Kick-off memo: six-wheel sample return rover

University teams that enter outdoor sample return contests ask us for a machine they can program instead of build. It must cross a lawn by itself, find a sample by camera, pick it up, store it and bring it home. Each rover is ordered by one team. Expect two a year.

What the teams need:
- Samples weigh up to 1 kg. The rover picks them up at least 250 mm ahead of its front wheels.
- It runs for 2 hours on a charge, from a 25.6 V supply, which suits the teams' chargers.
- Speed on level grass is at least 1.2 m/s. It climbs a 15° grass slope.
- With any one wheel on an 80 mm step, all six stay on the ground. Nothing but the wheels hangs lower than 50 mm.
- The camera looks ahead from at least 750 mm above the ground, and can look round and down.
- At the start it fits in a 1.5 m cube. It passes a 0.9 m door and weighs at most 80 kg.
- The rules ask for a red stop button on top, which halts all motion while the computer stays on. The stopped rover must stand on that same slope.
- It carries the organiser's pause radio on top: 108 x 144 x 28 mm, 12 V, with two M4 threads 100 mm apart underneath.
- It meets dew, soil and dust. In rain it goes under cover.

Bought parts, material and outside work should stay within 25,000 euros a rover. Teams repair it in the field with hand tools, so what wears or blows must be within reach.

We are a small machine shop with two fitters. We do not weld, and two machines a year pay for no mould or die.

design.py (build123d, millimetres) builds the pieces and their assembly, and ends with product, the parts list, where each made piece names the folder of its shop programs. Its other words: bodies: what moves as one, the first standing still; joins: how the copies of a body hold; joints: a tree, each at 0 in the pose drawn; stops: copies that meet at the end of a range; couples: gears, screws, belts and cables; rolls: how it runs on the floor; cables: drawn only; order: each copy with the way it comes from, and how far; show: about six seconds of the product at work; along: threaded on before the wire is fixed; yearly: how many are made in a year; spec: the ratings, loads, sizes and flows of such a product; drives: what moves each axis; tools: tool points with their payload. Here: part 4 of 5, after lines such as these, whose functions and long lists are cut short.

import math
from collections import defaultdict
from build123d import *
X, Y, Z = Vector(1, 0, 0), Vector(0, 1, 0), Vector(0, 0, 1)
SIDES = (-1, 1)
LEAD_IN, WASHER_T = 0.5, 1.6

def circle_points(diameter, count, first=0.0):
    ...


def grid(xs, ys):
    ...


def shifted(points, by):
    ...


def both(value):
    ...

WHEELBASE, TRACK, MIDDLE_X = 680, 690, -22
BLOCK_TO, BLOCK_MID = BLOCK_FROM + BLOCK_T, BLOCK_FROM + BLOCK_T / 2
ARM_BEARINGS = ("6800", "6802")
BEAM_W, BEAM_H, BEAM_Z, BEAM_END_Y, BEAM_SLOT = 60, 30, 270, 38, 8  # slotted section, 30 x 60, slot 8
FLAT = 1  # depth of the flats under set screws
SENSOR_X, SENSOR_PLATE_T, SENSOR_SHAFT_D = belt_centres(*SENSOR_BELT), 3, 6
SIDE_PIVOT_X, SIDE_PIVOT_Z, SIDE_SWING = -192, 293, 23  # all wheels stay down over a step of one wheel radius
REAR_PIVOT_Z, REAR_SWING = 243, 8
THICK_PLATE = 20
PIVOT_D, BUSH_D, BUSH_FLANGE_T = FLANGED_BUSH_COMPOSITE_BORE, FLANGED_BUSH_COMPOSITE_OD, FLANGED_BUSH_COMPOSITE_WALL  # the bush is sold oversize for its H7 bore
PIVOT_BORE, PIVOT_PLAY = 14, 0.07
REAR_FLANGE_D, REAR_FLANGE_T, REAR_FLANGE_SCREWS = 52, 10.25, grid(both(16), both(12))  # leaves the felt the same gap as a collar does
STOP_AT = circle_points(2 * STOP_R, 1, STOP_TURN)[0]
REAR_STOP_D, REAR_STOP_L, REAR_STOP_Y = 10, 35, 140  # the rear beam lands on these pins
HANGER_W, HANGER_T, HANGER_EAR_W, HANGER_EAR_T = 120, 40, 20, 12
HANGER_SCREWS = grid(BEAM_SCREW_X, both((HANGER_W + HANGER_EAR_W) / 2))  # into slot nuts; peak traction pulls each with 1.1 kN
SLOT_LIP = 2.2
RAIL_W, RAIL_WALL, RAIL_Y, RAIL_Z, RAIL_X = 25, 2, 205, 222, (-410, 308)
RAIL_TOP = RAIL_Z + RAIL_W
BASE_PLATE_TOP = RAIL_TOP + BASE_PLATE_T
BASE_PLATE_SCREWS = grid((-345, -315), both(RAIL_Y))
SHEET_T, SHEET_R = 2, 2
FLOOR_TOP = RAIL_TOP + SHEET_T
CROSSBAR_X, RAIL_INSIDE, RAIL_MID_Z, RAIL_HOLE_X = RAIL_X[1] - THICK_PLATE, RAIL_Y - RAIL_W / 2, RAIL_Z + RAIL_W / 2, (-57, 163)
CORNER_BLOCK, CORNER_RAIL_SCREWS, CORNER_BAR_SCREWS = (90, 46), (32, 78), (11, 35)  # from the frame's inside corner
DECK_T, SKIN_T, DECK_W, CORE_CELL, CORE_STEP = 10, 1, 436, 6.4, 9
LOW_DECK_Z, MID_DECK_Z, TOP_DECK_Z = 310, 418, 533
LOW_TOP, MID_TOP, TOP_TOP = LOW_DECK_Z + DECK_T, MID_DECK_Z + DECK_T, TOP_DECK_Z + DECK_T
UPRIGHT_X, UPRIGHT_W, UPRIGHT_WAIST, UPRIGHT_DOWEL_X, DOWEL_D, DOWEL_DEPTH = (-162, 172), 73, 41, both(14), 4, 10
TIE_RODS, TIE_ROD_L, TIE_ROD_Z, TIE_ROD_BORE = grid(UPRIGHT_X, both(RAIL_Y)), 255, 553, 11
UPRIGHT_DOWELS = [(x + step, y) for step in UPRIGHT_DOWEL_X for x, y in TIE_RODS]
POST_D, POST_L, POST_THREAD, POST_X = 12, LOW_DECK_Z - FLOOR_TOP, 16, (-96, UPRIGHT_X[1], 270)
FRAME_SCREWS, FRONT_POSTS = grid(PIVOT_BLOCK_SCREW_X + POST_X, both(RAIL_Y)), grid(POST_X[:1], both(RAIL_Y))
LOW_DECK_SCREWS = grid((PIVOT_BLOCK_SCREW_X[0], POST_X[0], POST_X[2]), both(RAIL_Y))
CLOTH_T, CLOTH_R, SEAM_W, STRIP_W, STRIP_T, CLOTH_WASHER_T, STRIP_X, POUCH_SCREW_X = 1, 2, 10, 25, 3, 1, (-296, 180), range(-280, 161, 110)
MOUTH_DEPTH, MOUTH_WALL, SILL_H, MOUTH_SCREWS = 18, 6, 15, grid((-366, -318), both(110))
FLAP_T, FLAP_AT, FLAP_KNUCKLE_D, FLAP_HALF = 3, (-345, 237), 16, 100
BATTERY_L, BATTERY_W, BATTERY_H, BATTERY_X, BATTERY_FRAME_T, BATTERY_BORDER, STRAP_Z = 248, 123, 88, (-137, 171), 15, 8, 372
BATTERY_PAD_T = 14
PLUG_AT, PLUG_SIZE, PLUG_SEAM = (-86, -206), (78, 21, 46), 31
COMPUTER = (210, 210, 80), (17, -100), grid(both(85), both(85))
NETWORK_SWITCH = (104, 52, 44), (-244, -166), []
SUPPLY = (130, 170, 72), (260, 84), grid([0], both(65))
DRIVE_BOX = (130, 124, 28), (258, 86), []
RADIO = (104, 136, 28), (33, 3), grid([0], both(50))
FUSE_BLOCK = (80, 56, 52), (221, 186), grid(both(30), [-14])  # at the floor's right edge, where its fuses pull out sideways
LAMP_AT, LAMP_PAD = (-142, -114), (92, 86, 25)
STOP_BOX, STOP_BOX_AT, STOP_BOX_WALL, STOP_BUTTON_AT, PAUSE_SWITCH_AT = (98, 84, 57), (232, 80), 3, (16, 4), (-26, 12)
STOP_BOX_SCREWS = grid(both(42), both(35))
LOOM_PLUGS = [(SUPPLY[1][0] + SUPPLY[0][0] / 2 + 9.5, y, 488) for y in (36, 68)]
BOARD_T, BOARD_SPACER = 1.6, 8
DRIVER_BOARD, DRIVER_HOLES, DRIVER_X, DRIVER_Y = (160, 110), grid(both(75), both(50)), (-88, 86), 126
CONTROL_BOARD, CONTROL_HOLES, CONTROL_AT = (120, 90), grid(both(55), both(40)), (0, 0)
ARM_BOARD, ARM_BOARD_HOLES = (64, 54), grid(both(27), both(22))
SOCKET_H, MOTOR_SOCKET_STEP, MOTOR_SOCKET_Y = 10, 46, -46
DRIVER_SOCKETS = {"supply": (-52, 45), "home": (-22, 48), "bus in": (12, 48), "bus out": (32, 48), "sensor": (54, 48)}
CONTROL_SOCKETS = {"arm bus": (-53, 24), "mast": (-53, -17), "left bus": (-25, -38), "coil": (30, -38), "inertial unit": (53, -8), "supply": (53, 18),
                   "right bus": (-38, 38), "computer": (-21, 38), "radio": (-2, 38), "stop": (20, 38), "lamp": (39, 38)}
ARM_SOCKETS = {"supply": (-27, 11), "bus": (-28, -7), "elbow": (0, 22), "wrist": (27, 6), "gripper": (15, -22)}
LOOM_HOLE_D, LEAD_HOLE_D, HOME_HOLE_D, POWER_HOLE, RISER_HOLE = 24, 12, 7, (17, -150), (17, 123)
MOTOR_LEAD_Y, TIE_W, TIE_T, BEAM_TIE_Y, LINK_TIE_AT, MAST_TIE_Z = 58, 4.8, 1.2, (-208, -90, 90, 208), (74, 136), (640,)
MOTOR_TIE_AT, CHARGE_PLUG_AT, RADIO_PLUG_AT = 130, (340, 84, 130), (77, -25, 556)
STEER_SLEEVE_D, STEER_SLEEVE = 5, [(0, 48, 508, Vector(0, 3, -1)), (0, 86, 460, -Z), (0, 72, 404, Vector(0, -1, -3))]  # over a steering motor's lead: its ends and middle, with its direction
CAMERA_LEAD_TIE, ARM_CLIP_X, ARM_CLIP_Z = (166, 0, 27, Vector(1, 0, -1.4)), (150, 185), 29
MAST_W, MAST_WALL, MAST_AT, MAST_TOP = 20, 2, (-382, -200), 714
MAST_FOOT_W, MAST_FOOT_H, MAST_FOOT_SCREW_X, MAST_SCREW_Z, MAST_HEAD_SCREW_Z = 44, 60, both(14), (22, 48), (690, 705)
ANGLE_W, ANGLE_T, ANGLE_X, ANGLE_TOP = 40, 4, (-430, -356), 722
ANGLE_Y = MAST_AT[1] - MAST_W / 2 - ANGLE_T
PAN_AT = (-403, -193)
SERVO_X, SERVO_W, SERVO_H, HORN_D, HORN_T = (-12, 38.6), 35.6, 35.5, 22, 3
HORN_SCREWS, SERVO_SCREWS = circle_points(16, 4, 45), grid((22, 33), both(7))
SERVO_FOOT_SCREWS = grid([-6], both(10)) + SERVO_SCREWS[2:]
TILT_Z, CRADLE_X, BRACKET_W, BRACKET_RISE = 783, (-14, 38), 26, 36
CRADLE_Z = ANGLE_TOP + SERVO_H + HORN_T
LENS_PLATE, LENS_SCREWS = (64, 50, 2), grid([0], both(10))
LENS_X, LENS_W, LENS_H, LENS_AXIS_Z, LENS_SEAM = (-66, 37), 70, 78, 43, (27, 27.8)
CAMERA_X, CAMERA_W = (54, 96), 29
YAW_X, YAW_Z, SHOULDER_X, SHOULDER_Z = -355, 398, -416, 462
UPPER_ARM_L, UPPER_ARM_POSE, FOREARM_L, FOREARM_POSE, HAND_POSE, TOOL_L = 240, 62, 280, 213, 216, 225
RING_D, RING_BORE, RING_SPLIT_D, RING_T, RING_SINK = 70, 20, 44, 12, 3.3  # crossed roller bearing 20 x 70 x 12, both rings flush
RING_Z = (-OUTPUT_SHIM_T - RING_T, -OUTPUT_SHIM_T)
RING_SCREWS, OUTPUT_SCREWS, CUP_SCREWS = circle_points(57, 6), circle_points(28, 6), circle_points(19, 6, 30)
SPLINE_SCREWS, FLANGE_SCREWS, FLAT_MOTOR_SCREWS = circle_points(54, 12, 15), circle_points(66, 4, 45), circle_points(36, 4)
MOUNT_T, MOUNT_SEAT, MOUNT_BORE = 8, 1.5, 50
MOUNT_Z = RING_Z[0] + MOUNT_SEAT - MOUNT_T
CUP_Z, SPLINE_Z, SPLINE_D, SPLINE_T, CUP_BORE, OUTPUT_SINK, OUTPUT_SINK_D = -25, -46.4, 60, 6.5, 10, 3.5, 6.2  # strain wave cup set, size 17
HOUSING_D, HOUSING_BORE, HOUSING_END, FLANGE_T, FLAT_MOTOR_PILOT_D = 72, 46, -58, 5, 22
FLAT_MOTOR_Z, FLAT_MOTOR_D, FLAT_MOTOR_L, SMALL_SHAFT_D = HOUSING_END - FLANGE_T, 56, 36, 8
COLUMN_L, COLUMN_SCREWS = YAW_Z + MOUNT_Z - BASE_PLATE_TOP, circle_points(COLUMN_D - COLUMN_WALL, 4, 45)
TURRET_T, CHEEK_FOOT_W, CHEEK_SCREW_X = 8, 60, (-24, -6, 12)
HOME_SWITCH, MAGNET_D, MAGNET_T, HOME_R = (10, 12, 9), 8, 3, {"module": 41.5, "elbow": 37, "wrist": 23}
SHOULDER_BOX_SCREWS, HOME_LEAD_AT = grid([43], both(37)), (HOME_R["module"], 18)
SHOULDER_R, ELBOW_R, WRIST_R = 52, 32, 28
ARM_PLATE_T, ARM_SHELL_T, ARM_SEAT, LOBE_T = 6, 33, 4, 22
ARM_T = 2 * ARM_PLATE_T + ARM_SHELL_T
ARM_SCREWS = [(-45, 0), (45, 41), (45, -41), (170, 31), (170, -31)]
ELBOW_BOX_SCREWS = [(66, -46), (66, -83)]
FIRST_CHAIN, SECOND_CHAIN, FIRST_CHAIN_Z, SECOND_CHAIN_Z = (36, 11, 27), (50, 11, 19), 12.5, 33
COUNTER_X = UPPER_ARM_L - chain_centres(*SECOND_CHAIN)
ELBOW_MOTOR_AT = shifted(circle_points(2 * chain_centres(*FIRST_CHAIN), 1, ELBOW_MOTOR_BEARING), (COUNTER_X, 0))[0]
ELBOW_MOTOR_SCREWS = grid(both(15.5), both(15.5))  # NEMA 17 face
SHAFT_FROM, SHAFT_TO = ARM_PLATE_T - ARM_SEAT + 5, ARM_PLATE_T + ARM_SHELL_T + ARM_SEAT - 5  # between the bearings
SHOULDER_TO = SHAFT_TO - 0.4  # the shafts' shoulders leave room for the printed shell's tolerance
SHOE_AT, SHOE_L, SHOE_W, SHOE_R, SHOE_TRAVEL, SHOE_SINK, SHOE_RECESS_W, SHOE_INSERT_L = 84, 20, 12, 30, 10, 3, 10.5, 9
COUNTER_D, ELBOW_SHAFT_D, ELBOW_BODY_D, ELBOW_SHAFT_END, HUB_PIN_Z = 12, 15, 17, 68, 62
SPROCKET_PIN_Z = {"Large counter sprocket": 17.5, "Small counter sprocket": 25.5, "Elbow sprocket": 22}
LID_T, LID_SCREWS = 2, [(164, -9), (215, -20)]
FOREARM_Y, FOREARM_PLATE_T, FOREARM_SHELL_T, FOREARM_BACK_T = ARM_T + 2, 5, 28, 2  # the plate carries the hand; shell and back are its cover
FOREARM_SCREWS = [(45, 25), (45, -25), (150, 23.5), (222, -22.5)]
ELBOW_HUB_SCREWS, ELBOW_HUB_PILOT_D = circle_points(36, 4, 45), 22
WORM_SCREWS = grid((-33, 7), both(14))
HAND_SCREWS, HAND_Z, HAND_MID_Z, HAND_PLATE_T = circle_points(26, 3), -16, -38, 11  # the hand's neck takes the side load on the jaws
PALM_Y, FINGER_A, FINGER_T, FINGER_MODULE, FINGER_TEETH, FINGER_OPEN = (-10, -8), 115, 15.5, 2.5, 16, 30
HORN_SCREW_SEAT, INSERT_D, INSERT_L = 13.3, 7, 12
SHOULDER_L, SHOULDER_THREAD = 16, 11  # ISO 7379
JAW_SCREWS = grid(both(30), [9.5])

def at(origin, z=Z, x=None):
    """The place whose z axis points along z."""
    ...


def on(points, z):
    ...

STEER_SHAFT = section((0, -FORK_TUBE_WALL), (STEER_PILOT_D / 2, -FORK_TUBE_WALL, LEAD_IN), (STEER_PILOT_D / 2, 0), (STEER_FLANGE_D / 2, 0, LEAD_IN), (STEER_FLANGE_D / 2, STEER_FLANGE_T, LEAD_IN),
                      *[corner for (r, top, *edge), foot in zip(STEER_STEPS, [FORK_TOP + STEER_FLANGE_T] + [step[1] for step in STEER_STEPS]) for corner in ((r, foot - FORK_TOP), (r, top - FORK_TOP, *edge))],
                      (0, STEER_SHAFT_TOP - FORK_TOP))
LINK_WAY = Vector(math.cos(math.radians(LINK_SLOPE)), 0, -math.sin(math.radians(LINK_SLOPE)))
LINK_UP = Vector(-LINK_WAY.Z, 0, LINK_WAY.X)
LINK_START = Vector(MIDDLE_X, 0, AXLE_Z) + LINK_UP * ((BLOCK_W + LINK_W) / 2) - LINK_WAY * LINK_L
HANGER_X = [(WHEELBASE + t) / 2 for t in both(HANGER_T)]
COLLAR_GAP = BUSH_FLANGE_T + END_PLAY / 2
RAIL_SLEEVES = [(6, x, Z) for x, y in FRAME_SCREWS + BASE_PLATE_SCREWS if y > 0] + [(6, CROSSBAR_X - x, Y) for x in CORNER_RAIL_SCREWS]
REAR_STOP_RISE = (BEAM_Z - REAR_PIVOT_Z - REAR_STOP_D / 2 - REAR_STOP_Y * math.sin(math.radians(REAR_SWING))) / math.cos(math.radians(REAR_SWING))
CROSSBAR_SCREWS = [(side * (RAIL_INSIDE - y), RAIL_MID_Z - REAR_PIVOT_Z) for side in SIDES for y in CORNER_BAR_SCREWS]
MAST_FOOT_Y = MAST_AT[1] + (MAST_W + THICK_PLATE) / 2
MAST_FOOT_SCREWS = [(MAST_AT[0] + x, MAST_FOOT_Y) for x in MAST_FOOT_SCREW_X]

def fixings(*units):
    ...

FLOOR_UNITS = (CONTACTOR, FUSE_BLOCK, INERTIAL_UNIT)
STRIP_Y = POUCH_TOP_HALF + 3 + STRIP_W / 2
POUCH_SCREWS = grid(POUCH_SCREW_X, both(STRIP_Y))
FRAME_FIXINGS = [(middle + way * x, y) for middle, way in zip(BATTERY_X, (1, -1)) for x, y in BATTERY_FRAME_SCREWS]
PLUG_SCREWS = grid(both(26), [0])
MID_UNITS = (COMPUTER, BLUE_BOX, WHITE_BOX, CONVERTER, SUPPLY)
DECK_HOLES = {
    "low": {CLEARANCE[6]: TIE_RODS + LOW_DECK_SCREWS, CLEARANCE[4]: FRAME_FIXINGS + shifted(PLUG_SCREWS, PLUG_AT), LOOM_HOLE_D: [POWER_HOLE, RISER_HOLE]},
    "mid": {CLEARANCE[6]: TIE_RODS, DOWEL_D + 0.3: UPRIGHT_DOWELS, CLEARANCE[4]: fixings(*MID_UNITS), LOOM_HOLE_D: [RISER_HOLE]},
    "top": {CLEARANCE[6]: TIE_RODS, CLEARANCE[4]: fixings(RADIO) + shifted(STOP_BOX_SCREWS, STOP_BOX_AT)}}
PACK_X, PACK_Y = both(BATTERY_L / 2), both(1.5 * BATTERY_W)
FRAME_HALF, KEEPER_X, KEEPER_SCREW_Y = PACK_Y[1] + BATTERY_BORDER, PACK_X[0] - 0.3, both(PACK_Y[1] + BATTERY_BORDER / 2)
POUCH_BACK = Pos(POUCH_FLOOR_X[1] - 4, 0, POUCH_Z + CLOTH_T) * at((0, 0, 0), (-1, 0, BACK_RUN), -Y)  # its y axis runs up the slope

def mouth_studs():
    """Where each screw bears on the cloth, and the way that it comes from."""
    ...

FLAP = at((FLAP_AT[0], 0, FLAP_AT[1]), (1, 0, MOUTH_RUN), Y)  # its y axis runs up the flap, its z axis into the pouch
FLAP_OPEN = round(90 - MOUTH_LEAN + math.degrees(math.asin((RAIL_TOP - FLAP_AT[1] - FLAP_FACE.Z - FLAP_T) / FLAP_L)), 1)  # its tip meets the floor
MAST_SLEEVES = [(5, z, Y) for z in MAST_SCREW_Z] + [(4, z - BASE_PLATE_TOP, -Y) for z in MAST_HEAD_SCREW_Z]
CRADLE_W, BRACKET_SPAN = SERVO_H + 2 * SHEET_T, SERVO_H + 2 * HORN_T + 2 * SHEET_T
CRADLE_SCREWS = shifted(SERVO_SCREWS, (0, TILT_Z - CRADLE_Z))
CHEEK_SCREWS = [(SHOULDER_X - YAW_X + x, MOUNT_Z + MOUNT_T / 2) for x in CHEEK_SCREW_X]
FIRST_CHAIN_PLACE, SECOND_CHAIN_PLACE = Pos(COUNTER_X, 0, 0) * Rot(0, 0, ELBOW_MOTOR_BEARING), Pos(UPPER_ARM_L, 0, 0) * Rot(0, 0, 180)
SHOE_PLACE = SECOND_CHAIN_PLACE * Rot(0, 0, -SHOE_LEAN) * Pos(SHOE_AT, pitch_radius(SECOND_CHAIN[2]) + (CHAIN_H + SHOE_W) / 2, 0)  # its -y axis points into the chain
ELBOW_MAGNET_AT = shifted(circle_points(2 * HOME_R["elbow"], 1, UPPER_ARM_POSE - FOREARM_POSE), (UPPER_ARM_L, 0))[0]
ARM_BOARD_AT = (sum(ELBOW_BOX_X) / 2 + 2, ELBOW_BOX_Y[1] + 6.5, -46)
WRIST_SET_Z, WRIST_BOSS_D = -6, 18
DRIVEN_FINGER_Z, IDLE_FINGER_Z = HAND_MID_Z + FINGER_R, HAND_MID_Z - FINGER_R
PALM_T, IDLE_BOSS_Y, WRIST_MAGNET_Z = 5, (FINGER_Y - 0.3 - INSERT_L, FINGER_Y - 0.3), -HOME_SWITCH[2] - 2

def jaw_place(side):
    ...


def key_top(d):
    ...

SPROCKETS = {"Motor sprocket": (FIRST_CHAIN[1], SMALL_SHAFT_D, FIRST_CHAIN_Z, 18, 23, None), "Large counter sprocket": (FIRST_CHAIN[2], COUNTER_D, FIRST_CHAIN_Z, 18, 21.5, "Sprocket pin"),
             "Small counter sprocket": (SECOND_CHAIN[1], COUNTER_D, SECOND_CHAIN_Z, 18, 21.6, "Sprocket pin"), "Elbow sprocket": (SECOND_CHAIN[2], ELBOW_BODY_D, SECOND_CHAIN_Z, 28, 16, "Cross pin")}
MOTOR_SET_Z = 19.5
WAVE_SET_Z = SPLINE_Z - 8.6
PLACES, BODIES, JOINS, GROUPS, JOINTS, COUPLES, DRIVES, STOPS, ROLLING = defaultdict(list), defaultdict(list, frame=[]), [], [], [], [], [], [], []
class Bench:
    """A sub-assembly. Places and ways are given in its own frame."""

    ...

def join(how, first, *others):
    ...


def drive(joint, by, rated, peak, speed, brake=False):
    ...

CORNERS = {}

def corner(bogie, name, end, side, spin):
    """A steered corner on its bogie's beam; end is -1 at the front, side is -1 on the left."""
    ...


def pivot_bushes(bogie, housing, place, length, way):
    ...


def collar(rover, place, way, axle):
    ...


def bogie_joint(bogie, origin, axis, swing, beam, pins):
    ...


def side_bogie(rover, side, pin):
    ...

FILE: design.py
def rear_bogie(rover, pins):
    bogie, x = Bench("rear bogie", body="rear bogie"), WHEELBASE / 2
    beam = bogie.put("Rear beam", at((x, 0, BEAM_Z + BEAM_H / 2), Y, X))
    for side in SIDES:
        bogie.step([bogie.copy("Slot nut", at((x + along, y, BEAM_Z + SLOT_LIP), -Z, Y)) for along, y in HANGER_SCREWS if y * side > 0], Y * side, 300)
    place = at((HANGER_X[0], 0, REAR_PIVOT_Z), X, Y)
    pivot_bushes(bogie, bogie.put("Rear hanger", place, -Z), place, HANGER_T, -X)
    join("glue", "Rear hanger-1", bogie.put("Pivot felt", place * Pos(0, 0, HANGER_T), X))
    bogie.screws("Cap screw M6x20", on(shifted(HANGER_SCREWS, (x, 0)), BEAM_Z - HANGER_EAR_T), -Z)
    bogie_joint(bogie, (x, 0, REAR_PIVOT_Z), X, REAR_SWING, beam, (pins[1], pins[-1]))
    corner(bogie, "rear left", 1, -1, -15)
    corner(bogie, "rear right", 1, 1, 35)
    join("tie", beam, *[bogie.band("Beam tie", at((x, y, BEAM_Z + BEAM_H / 2), -Y, X)) for y in BEAM_TIE_Y])
    rover.fit(bogie, X, 400)
    collar(rover, place * Pos(0, 0, HANGER_T + COLLAR_GAP), X, "Rear axle-1")


def equip(bench, piece, unit, z, screw, thickness):
    name = bench.put(piece, Pos(*unit[1], z))
    bench.screws(screw, on(fixings(unit), z - thickness), -Z)
    return name


def driver_place(end, side):
    """The motor sockets face outward."""
    return Pos(DRIVER_X[end > 0], side * DRIVER_Y, 0) * Rot(0, 0, 90 + 90 * side)


def board(bench, piece, place, points):
    """Its standoffs stay on it; it is held by four screws from below, and is reached from above with the decks off."""
    card = bench.aside(f"{piece.lower()} {len(PLACES[piece]) + 1} on standoffs", place * Pos(0, 0, FLOOR_TOP))
    card.put(piece, Pos(0, 0, BOARD_SPACER))
    card.step([card.copy("Board standoff", Pos(*p)) for p in points], -Z)
    card.screws("Button screw M3x5", on(points, BOARD_SPACER + BOARD_T))
    bench.fit(card)
    bench.screws("Button screw M3x5", [(place * Pos(*p, RAIL_TOP)).position for p in points], -Z)


def chassis(rover):
    """Frame and floor; gives the stop pins of the side bogies and of the rear bogie, each by its side."""
    crossbar = rover.put("Rear crossbar", at((CROSSBAR_X, 0, REAR_PIVOT_Z), X, Y))
    rover.step([rover.copy("Corner block", at((CROSSBAR_X, side * RAIL_INSIDE, RAIL_MID_Z - side * THICK_PLATE / 2), Z * side, -X)) for side in SIDES], -X)
    rover.screws("Cap screw M6x30", [(CROSSBAR_X + THICK_PLATE, y, REAR_PIVOT_Z + z) for y, z in CROSSBAR_SCREWS], X)
    for side in SIDES:
        rover.tube("Side rail", Pos(0, side * RAIL_Y, RAIL_MID_Z), RAIL_W, RAIL_WALL, RAIL_SLEEVES, Y * side)
        rover.screws("Cap screw M6x35", [(CROSSBAR_X - x, side * (RAIL_Y + RAIL_W / 2), RAIL_MID_Z) for x in CORNER_RAIL_SCREWS], Y * side)
    rover.put("Rear axle", at((CROSSBAR_X, 0, REAR_PIVOT_Z), X, Y), X)
    rover.screws("Cap screw M6x30", [(CROSSBAR_X, y, REAR_PIVOT_Z + z) for y, z in REAR_FLANGE_SCREWS], -X)
    pins, rear_pins = {}, {side: rover.put("Rear stop pin", at((CROSSBAR_X, side * REAR_STOP_Y, REAR_PIVOT_Z + REAR_STOP_RISE), X), X) for side in SIDES}
    join("press", crossbar, *rear_pins.values())
    rover.put("Arm base plate", Pos(0, 0, RAIL_TOP))
    rover.screws("Cap screw M6x35", on(BASE_PLATE_SCREWS, RAIL_Z), -Z)

    floor = Bench("floor")
    floor.put("Floor", Pos(0, 0, RAIL_TOP))
    for piece, unit in zip(("Contactor", "Fuse block", "Inertial unit"), FLOOR_UNITS):
        equip(floor, piece, unit, FLOOR_TOP, "Button screw M4x10", SHEET_T)
    for end, side in grid(SIDES, SIDES):
        board(floor, "Driver board", driver_place(end, side), DRIVER_HOLES)
    board(floor, "Control board", Pos(*CONTROL_AT, 0), CONTROL_HOLES)
    rover.fit(floor)
    pivot = Bench("side axle in its blocks")  # the axle lines the blocks up before they are screwed down
    pivot.put("Side axle", at((SIDE_PIVOT_X, 0, SIDE_PIVOT_Z), Y))
    blocks = [pivot.put("Pivot block", at((SIDE_PIVOT_X, side * RAIL_Y + THICK_PLATE / 2, SIDE_PIVOT_Z), -Y, X), Y * side) for side in SIDES]
    rover.fit(pivot)
    rover.step([rover.copy("Deck post", Pos(*p, FLOOR_TOP)) for p in grid(POST_X[1:], both(RAIL_Y))])
    rover.screws("Cap screw M6x40", on([p for p in FRAME_SCREWS if p not in FRONT_POSTS], RAIL_Z), -Z)
    rover.screws("Set screw M6x6", [(SIDE_PIVOT_X, y, SIDE_PIVOT_Z + (PIVOT_D - PIVOT_PLAY) / 2 + 6) for y in both(RAIL_Y)])
    for side, pivot_block in zip(SIDES, blocks):
        pins[side] = rover.put("Side stop pin", at((SIDE_PIVOT_X + STOP_AT[0], side * (RAIL_Y - THICK_PLATE / 2), SIDE_PIVOT_Z + STOP_AT[1]), Y * side), Y * side)
        join("press", pins[side], pivot_block)
    return pins, rear_pins


def pouch(rover):
    """It goes on last of the body's parts, since it covers screws under the floor and the arm."""
    mouth, flap = Bench("pouch mouth"), Bench("flap", body="flap")
    hoop, leaf = mouth.put("Pouch mouth"), flap.put("Pouch flap", FLAP)
    for side in SIDES:
        join("press", flap.put("Pivot insert", at((FLAP_AT[0], side * FLAP_HALF, FLAP_AT[1]), Y * side), Y * side), leaf)
    mouth.fit(flap, Plane(FLAP).z_dir)
    for side in SIDES:
        mouth.put("Shoulder screw", at((FLAP_AT[0], side * (FLAP_HALF + SHOULDER_L), FLAP_AT[1]), Y * side), Y * side, "flap")
    rover.fit(mouth, -Z)
    rover.screws("Cap screw M5x20", on(MOUTH_SCREWS, RAIL_TOP - 12), -Z)
    bag = Bench("pouch")
    join("sew", bag.put("Pouch"), bag.put("Pouch back", POUCH_BACK))
    rover.fit(bag, -Z)
    under = RAIL_TOP - CLOTH_T - STRIP_T
    rover.step([rover.copy("Pouch strip", Pos(0, y, under)) for y in both(STRIP_Y)], -Z)
    rover.screws("Tapping screw 3.5x9.5", on(POUCH_SCREWS, under), -Z)
    for point, way in mouth_studs():
        rover.screws("Cloth washer", [point], way)
        rover.screws("Tapping screw 3.5x9.5", [point + way * CLOTH_WASHER_T], way)
    flap.hinge("flap", "frame", (FLAP_AT[0], 0, FLAP_AT[1]), -Y, (0, FLAP_OPEN), holds_by="hand")
    STOPS.extend({"joint": "flap", "at": end, "between": [leaf, other]} for end, other in ((0, hoop), (FLAP_OPEN, "Floor-1")))


def deck(name, z):
    """A bonded sandwich; gives its bench and its lower and upper skin."""
    bench = Bench(f"{name.lower()} deck")
    lower = bench.put(f"{name} deck skin", Pos(0, 0, z))
    core = bench.put(f"{name} deck core", Pos(0, 0, z + SKIN_T))
    upper = bench.put(f"{name} deck skin", Pos(0, 0, z + DECK_T - SKIN_T))
    join("glue", core, lower, upper)
    for p in DECK_HOLES[name.lower()].get(LOOM_HOLE_D, []):
        join("press", bench.put("Loom bush", Pos(*p, z), -Z), lower)
    return bench, lower, upper


def decks(rover):
    low, _, _ = deck("Low", LOW_DECK_Z)
    packs = [Pos(x, 0, LOW_TOP) * Rot(0, 0, turn) for x, turn in zip(BATTERY_X, (0, 180))]
    low.step([low.copy("Battery frame", pack) for pack in packs])
    low.screws("Tapping screw 3.5x19", on(FRAME_FIXINGS, LOW_DECK_Z), -Z)
    low.step([low.copy("Deck post", Pos(*p, FLOOR_TOP)) for p in FRONT_POSTS], -Z)  # these come with the deck, since the socket bridges one of their screws
    low.screws("Button screw M6x20", on(FRONT_POSTS, LOW_TOP))
    low.unit(dict.fromkeys(("Main socket", "Main plug")), Pos(*PLUG_AT, LOW_TOP))
    low.screws("Button screw M4x16", on(shifted(PLUG_SCREWS, PLUG_AT), LOW_DECK_Z), -Z)
    rover.fit(low)
    rover.screws("Cap screw M6x40", on(FRONT_POSTS, RAIL_Z), -Z)
    rover.screws("Button screw M6x20", on([p for p in LOW_DECK_SCREWS if p not in FRONT_POSTS], LOW_TOP))
    batteries = [rover.put("Battery", pack * Pos(0, k * BATTERY_W, 0)) for pack in packs for k in (-1, 0, 1)]
    for pack, out in zip(packs, (-X, X)):
        rover.put("Battery keeper", pack * at((KEEPER_X - BATTERY_BORDER, 0, 0), X, Y), out)
        rover.screws("Tapping screw 3.5x19", [(pack * Pos(KEEPER_X - BATTERY_BORDER, y, BATTERY_FRAME_T / 2)).position for y in KEEPER_SCREW_Y], out)
    join("tie", rover.band("Battery strap", packs[1] * Pos(0, 0, STRAP_Z - LOW_TOP)), batteries[3], batteries[4], batteries[5])
    uprights = rover.step([rover.copy("Lower upright", at((x, y - THICK_PLATE / 2, MID_DECK_Z), Y, X)) for x, y in TIE_RODS])
    for pin, part in zip(rover.screws("Dowel pin 4x28", on(UPRIGHT_DOWELS, MID_DECK_Z - DOWEL_DEPTH)), 2 * uprights):
        join("press", pin, part)

    mid, ceiling, _ = deck("Mid", MID_DECK_Z)
    join("glue", ceiling, *mid.step([mid.copy("Battery pad", Pos(x, 0, MID_DECK_Z - BATTERY_PAD_T)) for x in BATTERY_X], -Z))
    mid.unit(dict.fromkeys(("Computer", "Computer fan panel", "Computer fan hub")), Pos(*COMPUTER[1], MID_TOP))
    mid.screws("Button screw M4x16", on(fixings(COMPUTER), MID_DECK_Z), -Z)
    units = [equip(mid, piece, unit, MID_TOP, "Button screw M4x16", DECK_T) for piece, unit in zip(("Servo supply", "Battery monitor", "Converter", "Computer supply"), MID_UNITS[1:])]
    join("glue", mid.put("Disk drive", Pos(*DRIVE_BOX[1], MID_TOP + SUPPLY[0][2])), units[-1])  # stuck on with foam tape
    rover.fit(mid)
    rover.step([rover.copy("Upper upright", at((x, y + THICK_PLATE / 2, MID_TOP), -Y, X)) for x, y in TIE_RODS])

    top, under, over = deck("Top", TOP_DECK_Z)
    join("glue", top.put("Network switch", Pos(*NETWORK_SWITCH[1], TOP_DECK_Z - NETWORK_SWITCH[0][2]), -Z), under)  # stuck on with foam tape
    top.step([top.copy("Radio", Pos(*RADIO[1], TOP_TOP)), top.copy("Radio plug", Pos(*RADIO_PLUG_AT))])
    top.screws("Button screw M4x16", on(fixings(RADIO), TOP_DECK_Z), -Z)
    pad = top.put("Lamp pad", Pos(*LAMP_AT, TOP_TOP))
    join("glue", pad, over, top.unit(dict.fromkeys(("Lamp socket", "Lamp bulb")), Pos(*LAMP_AT, TOP_TOP + LAMP_PAD[2]))[0])
    stop = Bench("stop box", Pos(*STOP_BOX_AT, TOP_TOP))
    button, switch = Pos(*STOP_BUTTON_AT, STOP_BOX[2]), Pos(*PAUSE_SWITCH_AT, STOP_BOX[2])
    stop.put("Stop box")
    stop.unit(dict.fromkeys(("Stop button", "Stop button head")), button)
    stop.put("Stop button nut", button * Pos(0, 0, -STOP_BOX_WALL - 6), -Z)
    stop.put("Stop contacts", button, -Z)
    stop.put("Pause switch", switch, -Z)
    stop.put("Pause switch nut", switch)
    top.fit(stop)
    top.screws("Tapping screw 3.5x19", on(shifted(STOP_BOX_SCREWS, STOP_BOX_AT), TOP_DECK_Z), -Z)
    rover.fit(top)
    rover.step([rover.copy("Tie rod", Pos(*p, TIE_ROD_Z)) for p in TIE_RODS], travel=300)
    rover.screws("Washer M6", on(TIE_RODS, TOP_TOP))
    rover.screws("Lock nut M6", on(TIE_RODS, TOP_TOP + WASHER_T))
    join("glue", units[-1], *rover.step([rover.copy("Loom plug", Pos(*p)) for p in LOOM_PLUGS], X))  # stuck on with foam tape

def mast(rover):
    x, y = MAST_AT
    rover.put("Mast foot", at((x, MAST_FOOT_Y + THICK_PLATE / 2, BASE_PLATE_TOP), -Y, X))
    rover.screws("Cap screw M5x20", on(MAST_FOOT_SCREWS, RAIL_TOP), -Z)
    tube = rover.tube("Mast", at((x, y, BASE_PLATE_TOP), -X, Z), MAST_W, MAST_WALL, MAST_SLEEVES)
    rover.screws("Button screw M5x35", [(x, y - MAST_W / 2, BASE_PLATE_TOP + z) for z in MAST_SCREW_Z], -Y)
    join("tie", tube, *[rover.band("Mast tie", at((x, y, z), Z, -X)) for z in MAST_TIE_Z])

    head = Bench("camera head", Pos(*PAN_AT, 0))
    head.put("Mast angle", at((-PAN_AT[0], ANGLE_Y - PAN_AT[1], ANGLE_TOP), Y, X))
    pan = head.unit({"Servo": None, "Servo horn": "pan"}, Pos(0, 0, ANGLE_TOP + SERVO_H))
    head.screws("Cap screw M2.5x10", on(SERVO_FOOT_SCREWS, ANGLE_TOP - ANGLE_T), -Z)
    head.body = "pan"
    head.put("Servo cradle", Pos(0, 0, CRADLE_Z))
    head.screws("Cap screw M2.5x5", on(HORN_SCREWS, CRADLE_Z + SHEET_T))
    faces = [at((0, side * SERVO_H / 2, TILT_Z), Y * side, X) for side in SIDES]
    tilt = head.step([head.copy("Servo", faces[0]), *[head.copy("Servo horn", face, "tilt") for face in faces]])
    for side in SIDES:
        head.screws("Cap screw M2.5x8", [(x, side * CRADLE_W / 2, CRADLE_Z + z) for x, z in CRADLE_SCREWS], Y * side)
    saddle = TILT_Z + BRACKET_RISE + SHEET_T
    camera, lens = head.aside("camera", body="tilt"), Pos(0, 0, saddle + LENS_PLATE[2])
    camera.unit(dict.fromkeys(("Zoom lens", "Lens glass")), lens)
    camera.put("Camera", lens, X)
    camera.put("Lens plate", Pos(0, 0, saddle), -Z)
    camera.put("Tilt bracket", at((0, 0, saddle), -Z), -Z)
    camera.screws("Button screw M4x10", on(LENS_SCREWS, saddle - SHEET_T), -Z)
    head.fit(camera)
    for side in SIDES:
        head.screws("Cap screw M2.5x5", [(x, side * BRACKET_SPAN / 2, TILT_Z + z) for x, z in HORN_SCREWS], Y * side, "tilt")
    head.hinge("pan", "frame", (0, 0, CRADLE_Z), Z, both(170))
    head.hinge("tilt", "pan", (0, 0, TILT_Z), Y, (-60, 30))
    drive("pan", pan, 2, 3.7, 60)
    drive("tilt", tilt[:2], 2, 3.7, 60)
    rover.fit(head, -Y)
    rover.screws("Cap screw M4x30", [(x, ANGLE_Y, z) for z in MAST_HEAD_SCREW_Z], -Y)
    rover.screws("Nut M4", [(x, y + MAST_W / 2, z) for z in MAST_HEAD_SCREW_Z], Y)
    camera.steps = rover.steps
    camera.band("Bundle tie", lens * at(CAMERA_LEAD_TIE[:3], CAMERA_LEAD_TIE[3], Y))


def joint_module(name, frame, parent, mount, axis, span, after, home, pose=0):
    """Crossed roller bearing, strain wave set and braked motor on their mounting plate"""
    module, rotor = Bench(f"{name} module", frame, parent), f"{name} rotor"
    plate = module.put(mount, Pos(0, 0, MOUNT_Z))
    output = module.aside(name, Rot(0, 0, pose), name)
    output.steps = module.steps
    module.step([module.copy("Outer roller ring"), output.copy("Inner roller ring")])
    output.put("Output hub", way=-Z)
    output.screws("Cap screw M3x14", on(OUTPUT_SCREWS, CUP_Z + OUTPUT_SINK), -Z)
    module.put("Joint housing", way=-Z)
    module.screws("Cap screw M3x20", on(RING_SCREWS, RING_Z[1] - RING_SINK))
    cup = output.put("Flexspline", way=-Z)
    output.screws("Cap screw M5x10", on(CUP_SCREWS, CUP_Z - 3.5), -Z)
    module.put("Circular spline", way=-Z)
    module.screws("Cap screw M3x12", on(SPLINE_SCREWS, SPLINE_Z - SPLINE_T), -Z)
    motor = module.aside(f"{name} motor")
    motor.put("Motor flange")
    by = motor.unit({"Joint motor": None, "Joint motor shaft": rotor}, Pos(0, 0, FLAT_MOTOR_Z), -Z)
    motor.screws("Sunk screw M3x10", on(FLAT_MOTOR_SCREWS, HOUSING_END + 1))
    wave = motor.put("Wave generator", body=rotor)
    motor.screws("Set screw M3x5", [(SMALL_SHAFT_D / 2 - FLAT + 5, 0, WAVE_SET_Z)], X, rotor)
    module.fit(motor, -Z)
    module.screws("Cap screw M3x10", on(FLANGE_SCREWS, FLAT_MOTOR_Z), -Z)
    output.put("Output shim", Pos(0, 0, RING_Z[1]))
    join("glue", module.put("Home switch", home * Pos(HOME_R["module"], 0, MOUNT_Z + MOUNT_T)), plate)
    module.hinge(name, parent, axis=axis, span=span, after=after)
    module.hinge(rotor, parent, (0, 0, FLAT_MOTOR_Z), axis)
    COUPLES.append({"follows": rotor, "drive": name, "ratio": -100, "between": [wave, cup], "unit": True})
    drive(name, by, 20, 45, 30, brake=True)  # 0.3 N m x 100 at 70%
    return module


SHOULDER = at((SHOULDER_X, 0, SHOULDER_Z), Y, X)
UPPER_ARM = SHOULDER * Rot(0, 0, -UPPER_ARM_POSE)
ELBOW = UPPER_ARM * Pos(UPPER_ARM_L, 0, 0) * Rot(0, 0, UPPER_ARM_POSE - FOREARM_POSE)
FOREARM = ELBOW * Pos(0, 0, FOREARM_Y)
HAND = FOREARM * Pos(FOREARM_L, 0, 0) * Rot(0, 0, FOREARM_POSE - HAND_POSE)
ARM_REAR = Rot(0, 0, -math.degrees(math.asin((SHOULDER_R - ELBOW_R) / UPPER_ARM_L))) * at((0, SHOULDER_R, ARM_CLIP_Z), Y, X)  # on the upper arm's rear face
WRIST_SWITCH = Pos(FOREARM_L, 0, 0) * Rot(0, 0, FOREARM_POSE - HAND_POSE) * Pos(HOME_R["wrist"] - 1, 0, -HOME_SWITCH[2])


def upper_arm(arm):
    """Fitted to the shoulder while it is open."""
    link = Bench("upper arm", UPPER_ARM, "shoulder")
    plate = link.put("Upper arm plate")
    join("glue", link.put("Home magnet", Pos(HOME_R["module"], 0, 0), -Z), plate)
    by = link.unit({"Elbow motor": None, "Elbow motor shaft": "elbow rotor"}, Pos(*ELBOW_MOTOR_AT, 0), -Z)
    link.screws("Button screw M3x12", on(shifted(ELBOW_MOTOR_SCREWS, ELBOW_MOTOR_AT), ARM_PLATE_T))
    link.put("Elbow box", way=-Z)
    link.screws("Tapping screw 3.5x19", on(ELBOW_BOX_SCREWS, ARM_PLATE_T))
    link.put("Arm board", at(ARM_BOARD_AT, Y, X), Y)
    link.screws("Tapping screw 2.9x9.5", [Vector(ARM_BOARD_AT) + (x, BOARD_T, z) for x, z in ARM_BOARD_HOLES], Y)
    first = link.put("Motor sprocket", Pos(*ELBOW_MOTOR_AT, 0), body="elbow rotor")
    link.screws("Set screw M3x5", [(ELBOW_MOTOR_AT[0] + key_top(SMALL_SHAFT_D) + 5, ELBOW_MOTOR_AT[1], MOTOR_SET_Z)], X, "elbow rotor")
    arm.fit(link, Y)
    link.steps = arm.steps
    link.screws("Cap screw M3x12", on(OUTPUT_SCREWS, ARM_PLATE_T))

    counter, elbow = link.aside("countershaft", Pos(COUNTER_X, 0, 0), "countershaft"), Bench("elbow shaft", ELBOW, "elbow")
    shafts, sprockets = [counter.put("Countershaft"), elbow.put("Elbow shaft")], []
    for bench, shaft, piece in ((counter, shafts[0], "Large counter sprocket"), (counter, shafts[0], "Small counter sprocket"), (elbow, shafts[1], "Elbow sprocket")):
        sprockets.append(bench.put(piece))
        bench.pin(SPROCKETS[piece][-1], Pos(0, 0, SPROCKET_PIN_Z[piece]), shaft, sprockets[-1])
    for bench, shaft, size in zip((counter, elbow), shafts, ARM_BEARINGS):  # each bearing is pressed by its inner ring, up to the shoulder
        for z, way in ((SHAFT_FROM - 5, -Z), (SHOULDER_TO, Z)):
            _, inner = bench.unit({f"Bearing {size} outer ring": link.body, f"Bearing {size} inner ring": None}, Pos(0, 0, z), way, 40)
            join("press", shaft, inner)
    link.fit(counter)
    link.fit(elbow)
    chains = [link.band("First chain", FIRST_CHAIN_PLACE * Pos(0, 0, FIRST_CHAIN_Z)), link.band("Second chain", SECOND_CHAIN_PLACE * Pos(0, 0, SECOND_CHAIN_Z))]
    shoe = link.aside("chain shoe", SHOE_PLACE * Pos(0, 0, ARM_PLATE_T))
    join("press", shoe.put("Chain shoe"), shoe.put("Shoe insert", at((0, 0, 0), -Z), -Z))
    link.fit(shoe)
    link.screws("Button screw M5x10", [(SHOE_PLACE * Pos(0, 0, SHOE_SINK)).position], -Z)
    link.steps.append({"put": [link.copy("Chain lid", Pos(0, 0, -LID_T))], "path": [link.way(-Z * 8), link.way(X * 250)]})
    link.screws("Button screw M3x8", on(LID_SCREWS, -LID_T), -Z)
    shell = link.put("Upper arm shell", Pos(0, 0, ARM_PLATE_T))
    join("glue", shell, *link.step([link.copy("Cable clip", ARM_REAR * Pos(x, 0, 0)) for x in ARM_CLIP_X], Plane(ARM_REAR).z_dir))
    back = link.aside("upper arm back")
    plate = back.put("Upper arm back", Pos(0, 0, ARM_T - ARM_PLATE_T))
    join("glue", back.put("Home magnet", Pos(*ELBOW_MAGNET_AT, ARM_T - MAGNET_T)), plate)
    link.fit(back)
    link.screws("Sunk screw M4x45", on(ARM_SCREWS, ARM_T))

    elbow.hinge("elbow", "shoulder", (0, 0, ARM_T / 2), Z, (-5, 165))
    counter.hinge("countershaft", "shoulder", (0, 0, ARM_T / 2))
    link.hinge("elbow rotor", "shoulder", (*ELBOW_MOTOR_AT, 0))
    COUPLES.append({"follows": "countershaft", "drive": "elbow", "between": sprockets[1:], "belt": chains[1]})
    COUPLES.append({"follows": "elbow rotor", "drive": "countershaft", "between": [first, sprockets[0]], "belt": chains[0]})
    drive("elbow", by, 11, 20, 28, brake=True)  # 3 N m x 27/11 x 19/11 at 90%
    return shafts[1]


def forearm(arm, shaft):
    link = Bench("forearm", FOREARM, "elbow")
    wrist = Bench("wrist", HAND, "wrist")
    plate = link.put("Forearm plate")
    hub = link.put("Elbow hub")
    link.screws("Sunk screw M4x12", on(ELBOW_HUB_SCREWS, 0), -Z)
    by = link.step([link.copy("Wrist motor", Pos(FOREARM_L, 0, FOREARM_PLATE_T)), wrist.copy("Wrist motor shaft", Rot(0, 0, 90))])
    link.screws("Sunk screw M3x10", on(shifted(WORM_SCREWS, (FOREARM_L, 0)), 0), -Z)
    join("glue", plate, link.put("Home switch", Pos(HOME_R["elbow"], 0, FOREARM_PLATE_T)), link.put("Home switch", WRIST_SWITCH, -Z))
    arm.fit(link, Y)
    link.steps = wrist.steps = arm.steps
    link.pin("Cross pin", Pos(0, 0, HUB_PIN_Z - FOREARM_Y), shaft, hub)
    link.put("Forearm shell", Pos(0, 0, FOREARM_PLATE_T))
    link.put("Forearm back", Pos(0, 0, FOREARM_PLATE_T + FOREARM_SHELL_T))
    link.screws("Button screw M3x35", on(FOREARM_SCREWS, FOREARM_PLATE_T + FOREARM_SHELL_T + FOREARM_BACK_T))
    wrist.put("Wrist hub", way=-Z)
    wrist.screws("Set screw M5x6", [(0, SMALL_SHAFT_D / 2 - FLAT + 6, WRIST_SET_Z)], Y)
    wrist.hinge("wrist", "elbow", span=both(90), after={"elbow": 60})
    drive("wrist", by, 3.5, 7, 60, brake=True)  # it has no brake: the worm locks itself

    hand = wrist.aside("hand")
    palm = hand.put("Hand body")
    join("press", hand.put("Pivot insert", at((FINGER_A, IDLE_BOSS_Y[1], IDLE_FINGER_Z), Y), Y), palm)  # knurled and melted in
    join("glue", hand.put("Home magnet", Pos(HOME_R["wrist"], 0, WRIST_MAGNET_Z - MAGNET_T)), palm)
    servo = at((FINGER_A, PALM_Y[0], DRIVEN_FINGER_Z), Y, -X)
    by = hand.unit({"Gripper servo": None, "Gripper horn": "gripper"}, servo, -Y)
    hand.screws("Cap screw M2.5x10", [(servo * Pos(*p, PALM_T)).position for p in SERVO_SCREWS], Y)
    fingers = []
    for side, piece, body in ((1, "Driven finger", "gripper"), (-1, "Idle finger", "idle finger")):
        digit, jaw = hand.aside(piece.lower() + " with jaw", body=body), jaw_place(side)
        fingers.append(digit.put(piece))
        teeth = digit.put("Jaw", jaw, Plane(jaw).z_dir)
        join("glue", digit.put("Jaw pad", jaw * at((0, -JAW_SCREWS[0][1], 0), -Y, X), -Plane(jaw).y_dir), teeth)
        digit.screws("Tapping screw 2.9x9.5", [(jaw * Pos(x, 0, SHEET_T)).position for x, y in JAW_SCREWS], Plane(jaw).z_dir)
        hand.fit(digit, Y)
    hand.screws("Cap screw M2.5x16", [(servo * Pos(*p, HORN_T + HORN_SCREW_SEAT)).position for p in HORN_SCREWS], Y, "gripper")
    hand.put("Shoulder screw", at((FINGER_A, IDLE_BOSS_Y[1] + SHOULDER_L, IDLE_FINGER_Z), Y), Y)
    wrist.fit(hand, -Z)
    wrist.screws("Cap screw M3x16", on(HAND_SCREWS, HAND_Z - HAND_PLATE_T), -Z)
    hand.hinge("gripper", "wrist", (FINGER_A, 0, DRIVEN_FINGER_Z), -Y, (0, FINGER_OPEN))
    hand.hinge("idle finger", "wrist", (FINGER_A, 0, IDLE_FINGER_Z), -Y)
    COUPLES.append({"follows": "idle finger", "drive": "gripper", "ratio": -1, "between": fingers[::-1]})
    drive("gripper", by, 4.5, 9.2, 60)  # 19 N at each jaw; on rubber, at a friction of 0.6, that carries 23 N


def sample_arm(rover):
    arm, column_screws = Bench("arm"), shifted(COLUMN_SCREWS, (YAW_X, 0))
    arm.put("Arm column", Pos(YAW_X, 0, BASE_PLATE_TOP))
    # To the right the turret turns 90 degrees; to the left the mast is in the way, and the elbow box would meet it at 49
    arm.fit(joint_module("turret", Pos(YAW_X, 0, YAW_Z), "frame", "Column cap", Z, (-90, 45), {"shoulder": 28, "elbow": 150}, Rot(0, 0, 180)))
    arm.screws("Cap screw M4x16", on(column_screws, YAW_Z + MOUNT_Z + MOUNT_T))
    arm.body = "turret"
    join("glue", arm.put("Turret plate", Pos(YAW_X, 0, YAW_Z)), arm.put("Home magnet", Pos(YAW_X - HOME_R["module"], 0, YAW_Z)))
    arm.screws("Cap screw M3x14", on(shifted(OUTPUT_SCREWS, (YAW_X, 0)), YAW_Z + TURRET_T))
    lean = Rot(0, 0, -UPPER_ARM_POSE)
    shoulder = joint_module("shoulder", SHOULDER, "turret", "Shoulder cheek", -Z, (-3, 143), {"elbow": 150}, lean, -UPPER_ARM_POSE)
    join("press", shoulder.put("Home lead bush", lean * at((*HOME_LEAD_AT, MOUNT_Z + MOUNT_T), -Z)), "Shoulder cheek-1")
    shoulder.put("Shoulder box", lean, -Z)
    shoulder.screws("Tapping screw 3.5x19", [(lean * Pos(*p, MOUNT_Z + MOUNT_T)).position for p in SHOULDER_BOX_SCREWS])
    arm.fit(shoulder)
    arm.screws("Cap screw M4x16", on(shifted(CHEEK_SCREWS, (YAW_X, 0)), YAW_Z), -Z)
    forearm(arm, upper_arm(arm))
    rover.fit(arm, -X, 500)
    rover.screws("Cap screw M4x20", on(column_screws, RAIL_TOP), -Z)


ROVER = Bench("rover")
STOP_PINS, REAR_STOP_PINS = chassis(ROVER)
decks(ROVER)
mast(ROVER)
sample_arm(ROVER)
pouch(ROVER)
for each in SIDES:
    side_bogie(ROVER, each, STOP_PINS[each])
rear_bogie(ROVER, REAR_STOP_PINS)
ROVER.put("Charge plug", at(CHARGE_PLUG_AT, Y), X)


# ---------------------------------------------------------------- Cables
# A sheathed cable holds all the cores of its unit. Across a joint it hangs free, in a coil or bight long enough for the whole range;
CABLES, GREY, RED, WHITE = [], "#9a9a94", "#8c1f1c", "#e4e4dc"
CABLE_BEND = 4.2  # radius over a socket, times the cable's diameter


def run(body, *points, frame=Location()):
    """Points of a cable on one body; a fourth item fixes its direction there."""
    return [(body, (frame * Pos(*p[:3])).position, (frame * Pos(p[3])).position - frame.position if len(p) > 3 else None) for p in points]


def fixed_run(*points):
    return run("frame", *points)


def cable(d, colour, *runs, start=None, end=None):
    """start and end are sockets: the cable stands square on them and bends over."""
    stops = [stop for points in runs for stop in points]
    for socket, near, sign in ((start, stops[0][1], 1), (end, stops[-1][1], -1)):
        if socket:
            body, foot, up = socket[0], socket[1].position, Plane(socket[1]).z_dir
            aside = (near - foot - up * (near - foot).dot(up)).normalized()
            bend = [(body, foot, up * sign), (body, foot + (up + aside) * CABLE_BEND * d, aside * sign)]
            stops = bend + stops if sign > 0 else stops + bend[::-1]
    legs = [(b[1] - a[1]).normalized() for a, b in zip(stops, stops[1:])]
    ways = [(stop[2] or before + after).normalized() for stop, before, after in zip(stops, legs[:1] + legs, legs + legs[-1:])]
    CABLES.append({"d": d, "finish": f"{colour} rubber", "through": [[body, [round(v, 1) for v in p], [round(v, 3) for v in way]] for (body, p, _), way in zip(stops, ways)]})


SOCKET_Z = FLOOR_TOP + BOARD_SPACER + BOARD_T + SOCKET_H


def driver_socket(end, side, name):
    return "frame", driver_place(end, side) * Pos(*DRIVER_SOCKETS[name], SOCKET_Z)


def motor_socket(end, side, k):
    """k counts from -1 at the board's front end."""
    return "frame", driver_place(end, side) * Pos(-side * k * MOTOR_SOCKET_STEP, MOTOR_SOCKET_Y, SOCKET_Z)


def control_socket(name):
    return "frame", Pos(*CONTROL_AT, 0) * Pos(*CONTROL_SOCKETS[name], SOCKET_Z)


def arm_socket(name):
    return run("shoulder", (*ARM_SOCKETS[name], BOARD_T + 6, Z), frame=UPPER_ARM * at(ARM_BOARD_AT, Y, X))


def fuse_terminal(column, row, way):
    """On the fuse block's inner face; way is 1 where the cable ends there, -1 where it starts. The top row is the drive rail."""
    (length, width, _), (x, y), _ = FUSE_BLOCK
    return fixed_run(*[(x - length / 2 + 5 + 10 * column, y - width / 2 - out, FLOOR_TOP + 13 + 14 * row, Y * way) for out in (30, 0)][::way])


def corner_cables(name, end, side):
    fixed, swivel, _ = CORNERS[name]
    on_bogie = lambda *points: run(fixed.body, *[(end * (WHEELBASE / 2 - u), side * (TRACK / 2 - v), z) for u, v, z in points])
    inside = lambda *points: fixed_run(*[(x, side * y, z) for x, y, z in points])
    steering = run(fixed.body, (0, 21, 510), *STEER_SLEEVE, (0, MOTOR_LEAD_Y, 374), frame=fixed.frame) + on_bogie((0, 68, 340), (4, 104, 322))
    cable(STEER_SLEEVE_D, "black", run(fixed.body, *STEER_SLEEVE, frame=fixed.frame))
    sensor = on_bogie((SENSOR_X, 0, 341), (SENSOR_X, 7, 355), (76, 28, 358), (60, 66, 338))
    hand = end * side
    coil = [(hand * x, 76 - y, 143 + 12 * k, Vector(-hand * y, -x, 7.6)) for k, (x, y) in enumerate(2 * circle_points(41, 4))]  # between the fork plates
    wheel = run(swivel.body, (0, 206, 133, Z - Y), (0, 184, 139), (0, MOTOR_TIE_AT, 136, -Y), (hand * 12, 102, 137), *coil, frame=swivel.frame)
    if end < 0:
        cable(4, "black", steering, inside((-331, 220, 323), (-322, 202, 312), (-310, 190, 290), (-280, 172, 280), (-205, 166, 272), (-175, 167, 276)), end=motor_socket(end, side, -1))
        cable(3, WHITE, sensor, inside((-292, 244, 356), (-298, 218, 336), (-296, 200, 302), (-288, 180, 290), (-255, 130, 274), (-200, 100, 273), (-174, 90, 277)), end=driver_socket(end, side, "sensor"))
        cable(6, RED, wheel, on_bogie((34, 111, 248)), inside((-296, 212, 272), (-262, 176, 268), (-200, 152, 270), (-150, 152, 288)), end=motor_socket(end, side, 0))
    else:
        cable(4, "black", steering, on_bogie((14, 128, 302.4), (14, 200, 302.4), (14, 280, 302.4)), inside((314, 30, 303), (280, 22, 303), (215, 60, 298), (140, 130, 288)), end=motor_socket(end, side, 0))
        cable(3, WHITE, sensor, on_bogie((40, 100, 320), (19, 128, 302), (19, 200, 302), (19, 276, 302)), inside((311, 42, 303), (280, 34, 303), (190, 50, 292)), end=driver_socket(end, side, "sensor"))
        cable(6, RED, wheel, on_bogie((36, 106, 245)), inside((293, 222, 266), (287, 190, 292), (262, 151, 302), (196, 150, 302)), end=motor_socket(end, side, 1))


def middle_cable(side):
    body = "left bogie" if side < 0 else "right bogie"
    by_link = [LINK_START + LINK_WAY * along + LINK_UP * up + Y * side * (TRACK / 2 - BLOCK_MID + out)
               for along, up, out in ((222, -11, -164), (218, -3, -146), (200, -5, -80), (176, -15.3, -22), (146, -15.3, 0), (105, -15.3, 0), (68, -15.3, 0))]
    loop = [(x, side * y, z) for x, y, z in ((-158, 320, 252), (-192, 329, 280), (-192, 328, 314), (-166, 296, 334))]
    cable(5, GREY, run(body, *map(tuple, by_link), *loop), fixed_run(*[(x, side * y, z) for x, y, z in ((-140, 250, 318), (-128, 212, 298), (-100, 186, 300), (-20, 182, 294))]), end=motor_socket(1, side, -1))


def riser(k):
    """Down through both decks, between the batteries."""
    x, y = shifted(circle_points(12.6, 5, 90), RISER_HOLE)[k]
    return fixed_run((x, y, MID_TOP + 2, -Z), (x, y, LOW_DECK_Z + 4, -Z))


def power_cables():
    z, (front, rear) = LOW_TOP + 72, (BATTERY_X[0] + PACK_X[1] + 10, BATTERY_X[1] - PACK_X[1] - 10)
    for k in (-1, 0, 1):
        cable(7, "black", fixed_run((front, k * BATTERY_W + 36, z), (rear, k * BATTERY_W + 36, z)))
    for colour, x, way in ((RED, front + 3.5, 1), ("black", rear - 3.5, -1)):
        cable(7, colour, fixed_run(*[(x + way * 3 * (k % 2), k * BATTERY_W / 2 - 36, z - 18 * (k % 2), Y) for k in range(-2, 3)]))
    cable(7, "black", fixed_run((front + 3.5, -159, z, -Y), (4, -186, 380), (-12, -200, 350), (-47, -201, 341, -X)))
    cable(7, "black", fixed_run((-47, -211, 341, X), (-12, -208, 343), (13, -182, 352), (17, -155, 328, -Z), (17, -155, 315, -Z), (36, -134, 286), (140, -52, 283), (186, -10, 281), (222, 44, 264)), fuse_terminal(4, 0, 1))
    cable(7, "black", fixed_run((rear - 3.5, -159, z, -Z), (17, -145, 335, -Z), (17, -145, 315, -Z), (30, -122, 288), (134, -42, 284), (178, 0, 281), (210, 48, 264)), fuse_terminal(3, 0, 1))
    cable(7, RED, fuse_terminal(5, 1, -1), fixed_run((236, -104, 295, -Y)))
    cable(7, RED, fixed_run((240, -132, 295, X), (276, -100, 292), (264, -20, 290)), fuse_terminal(7, 2, 1))
    for column, (end, side), points in zip(range(4), ((1, 1), (-1, 1), (-1, -1), (1, -1)), ([], [(156, 54, 299, -X), (20, 54, 299, -X)], [(156, 24, 299), (-60, -40, 299)], [(176, 4, 299), (100, -50, 299)])):
        cable(7, RED, fuse_terminal(column, 2, -1), fixed_run(*points), end=driver_socket(end, side, "supply"))
    cable(3, GREY, fixed_run((215, -120, 272, -X), (180, -96, 280), (110, -50, 281)), end=control_socket("coil"))
    cable(4, RED, fuse_terminal(0, 1, -1), fixed_run((176, 62, 280), (120, 34, 284)), end=control_socket("supply"))
    cable(6, RED, fixed_run((213, -160, 456, -X), (170, -90, 460), (140, 40, 460), (50, 118, 458)), riser(4), fixed_run((52, 118, 292), (150, 104, 284), (178, 98, 266)), fuse_terminal(1, 0, 1))
    cable(4, RED, fixed_run((286, -150, 472, Z), (292, -128, 490), (312, -84, 482), (318, -62, 458, -Z)))
    cable(5, RED, fixed_run((240, -150, 472, Z), (238, -120, 496), (230, -1, 480, Y)))
    cable(5, RED, fixed_run((-186, -182, 434, X), (-160, -170, 434), (-165, -136, 434), (-215, -132, 434), (-290, -136, 434), (-306, -160, 410), (-296, -176, 350), (-292, -150, 300), (-255, -80, 274), (-190, -20, 273), (-120, -6, 292)),
          fixed_run((120, 4, 291), (220, 60, 290)), fuse_terminal(5, 2, 1))  # to the servo supply
    cable(5, "black", fixed_run((195, 16, 448, -X), (165, -40, 448), (150, -125, 448), (114, -150, 448, -X)))
    cable(4, "black", fixed_run((193, 50, 514, -X), (160, -20, 505), (146, -118, 490), (114, -138, 488, -X)))
    cable(3, RED, fixed_run((226, -70, 446, -X), (170, -30, 470), (100, 30, 500), (-100, 20, 515), (-160, -140, 515), (-192, -160, 515, -X)))


def signal_cables():
    for side in SIDES:
        cable(3, GREY, fixed_run((-64 - 10 * side, side * 58, 279)), start=control_socket("left bus" if side < 0 else "right bus"), end=driver_socket(-1, side, "bus in"))
        cable(3, GREY, fixed_run((0, side * 70, 281)), start=driver_socket(-1, side, "bus out"), end=driver_socket(1, side, "bus in"))
    cable(3, GREY, fixed_run((128, 0, 264, -X), (90, -4, 277)), end=control_socket("inertial unit"))
    cable(4, GREY, fixed_run((114, -160, 468, X), (140, -130, 470), (134, 10, 470), (40, 100, 452)), riser(3), fixed_run((14, 96, 292)), end=control_socket("computer"))
    cable(4, GREY, fixed_run((114, -126, 468, X), (134, -100, 478), (126, 14, 490), (-90, 14, 500), (-150, -140, 502), (-192, -174, 502, -X)))
    over_edge = [(*LAMP_AT, TOP_TOP + LAMP_PAD[2], -Z), (LAMP_AT[0], -134, 548, -Y), (LAMP_AT[0], -160, 548, -Y), (-112, -225, 556), (-90, -282, 548), (-87, -297, 532, -Z), (-92, -276, 516), (-106, -200, 520)]
    lamp_lead = fixed_run(*over_edge, (-108, -80, 512), (-90, 50, 480), (4, 126, 452)) + riser(0) + fixed_run((30, 108, 292))
    for lane in both(1.25):  # one wire to each pin
        cable(1.5, "#2a3566", [(body, p + X * lane * (4 if k == 0 else 1), way) for k, (body, p, way) in enumerate(lamp_lead)], end=("frame", control_socket("lamp")[1] * Pos(lane, 0, 0)))
    cable(8, "black", fixed_run((RADIO_PLUG_AT[0] + 36, *RADIO_PLUG_AT[1:], X), (170, -28, 556), (255, -35, 560), (322, -42, 552), (352, -44, 490), (374, -36, 420), (371, -28, 374), (351, 4, 349), (338, 32, 390), (342, 4, 440), (310, -20, 452), (230, -20, 436)))
    cable(4, "black", fixed_run((230, -20, 436, -X), (160, 10, 440), (20, 90, 454)), riser(2), fixed_run((6, 96, 290)), end=control_socket("radio"))
    switches = (fixed_run((*shifted([PAUSE_SWITCH_AT], STOP_BOX_AT)[0], 585, -Z), (212, 70, 562), (240, 52.5, 556, X)), fixed_run((243, 68, 558, X - 2 * Y)))
    for (x, y, z), lane, switch in zip(LOOM_PLUGS, (-2.5, 2.5), switches):
        cable(5, "black", switch, fixed_run((266, 55 + lane, 556, X), (300, 55 + lane, 556), (x, y, z + 28, -Z), (x, y, z - 24, -Z), (346, 76 + lane, 425)))
    cable(11, "black", fixed_run((346, 76, 425), (366, 20, 362), (382, -32, 295), (384, -72, 236), (384, -116, 210), (384, -158, 242), (383, -172, 304), (378, -180, 384), (346, -150, 440), (290, -120, 440), (220, -120, 436, -X)))
    cable(6, "black", fixed_run((220, -120, 436, -X), (160, -90, 436), (136, 20, 438), (30, 96, 458)), riser(1), fixed_run((14, 92, 288)), end=control_socket("stop"))
    cable(7, "black", fixed_run((*CHARGE_PLUG_AT, -Y), (340, 56, 130, -Y), (340, 20, 137), (340, -28, 153), (338, -74, 182), (326, -98, 222), (312, -98, 256), (280, -84, 267), (256, -44, 262)), fuse_terminal(6, 0, 1))  # charge lead

def head_cables():
    """All leads of the head run down in one sleeve; the network lead and the servos' feed leave it at the mid deck."""
    head, lens = Pos(*PAN_AT, 0), Pos(*PAN_AT, TILT_Z + BRACKET_RISE + SHEET_T + LENS_PLATE[2])
    down = lambda lane: fixed_run((-352 + lane, -214, 742), (-372 + lane, -223, 706), (-378 + lane, -219, 660, -Z))
    sleeve = fixed_run((-378, -216.4, 620, -Z), (-380, -218, 560), (-387, -219, 494), (-376, -219, 442), (-351, -216, 398))
    x, _, z, way = CAMERA_LEAD_TIE
    network = run("tilt", (CAMERA_X[1] + 16, -5, 42, X), (140, -4, 41), (x, -2, z, way), (176, -3, 0), frame=lens) + fixed_run((-246, -196, 788), (-307, -204, 768)) + down(0)
    cable(5, "#3a2a5a", network, sleeve, fixed_run((-333, -198, 384), (-316, -168, 398), (-304, -136, 444), (-284, -112, 486), (-262, -140, 500, -Y)))  # from the camera to the network switch
    cable(4, "black", run("tilt", (CAMERA_X[1] + 30, 8, 46, X), (146, 6, 43), (x, 2.5, z, way), (178, 5, 2), frame=lens), fixed_run((-240, -192, 794), (-304, -200, 774)), down(-3))
    cable(1.5, WHITE, run("tilt", (CAMERA_X[1] + 30, 8, 46, X), (148, 9, 42), (x, 3, z + 1, way), frame=lens))  # the spare cores of the camera's supply lead, tied back
    cable(4, "black", run("tilt", (LENS_X[1] + 7, 16, 14, X), (69, 12, 4), (92, 0, -26), frame=lens), fixed_run((-322, -204, 768)), down(3))
    cable(3, "black", run("pan", (SERVO_X[1], 0, TILT_Z, X), (66, 4, 786), (92, 2, 778), frame=head), fixed_run((-320, -202, 757)), down(2))
    servos = fixed_run((PAN_AT[0] + SERVO_X[1], -196, 744, X), (-346, -202, 737), (-346, -218, 716), (-376, -220, 660, -Z))
    cable(4, "black", servos, sleeve, fixed_run((-334, -204, 393), (-320, -186, 414), (-308, -172, 438), (-288, -168, 446, X)))  # both servos' feed, from the servo supply
    cable(12, "black", fixed_run((-378, -216.4, 664, -Z)), sleeve, fixed_run((-324, -205, 356), (-304, -170, 304), (-262, -112, 274), (-200, -66, 270)))
    cable(6, "black", fixed_run((-200, -66, 270), (-140, -36, 284)), end=control_socket("mast"))  # lens motors, the camera's 12 V and the servos' bus
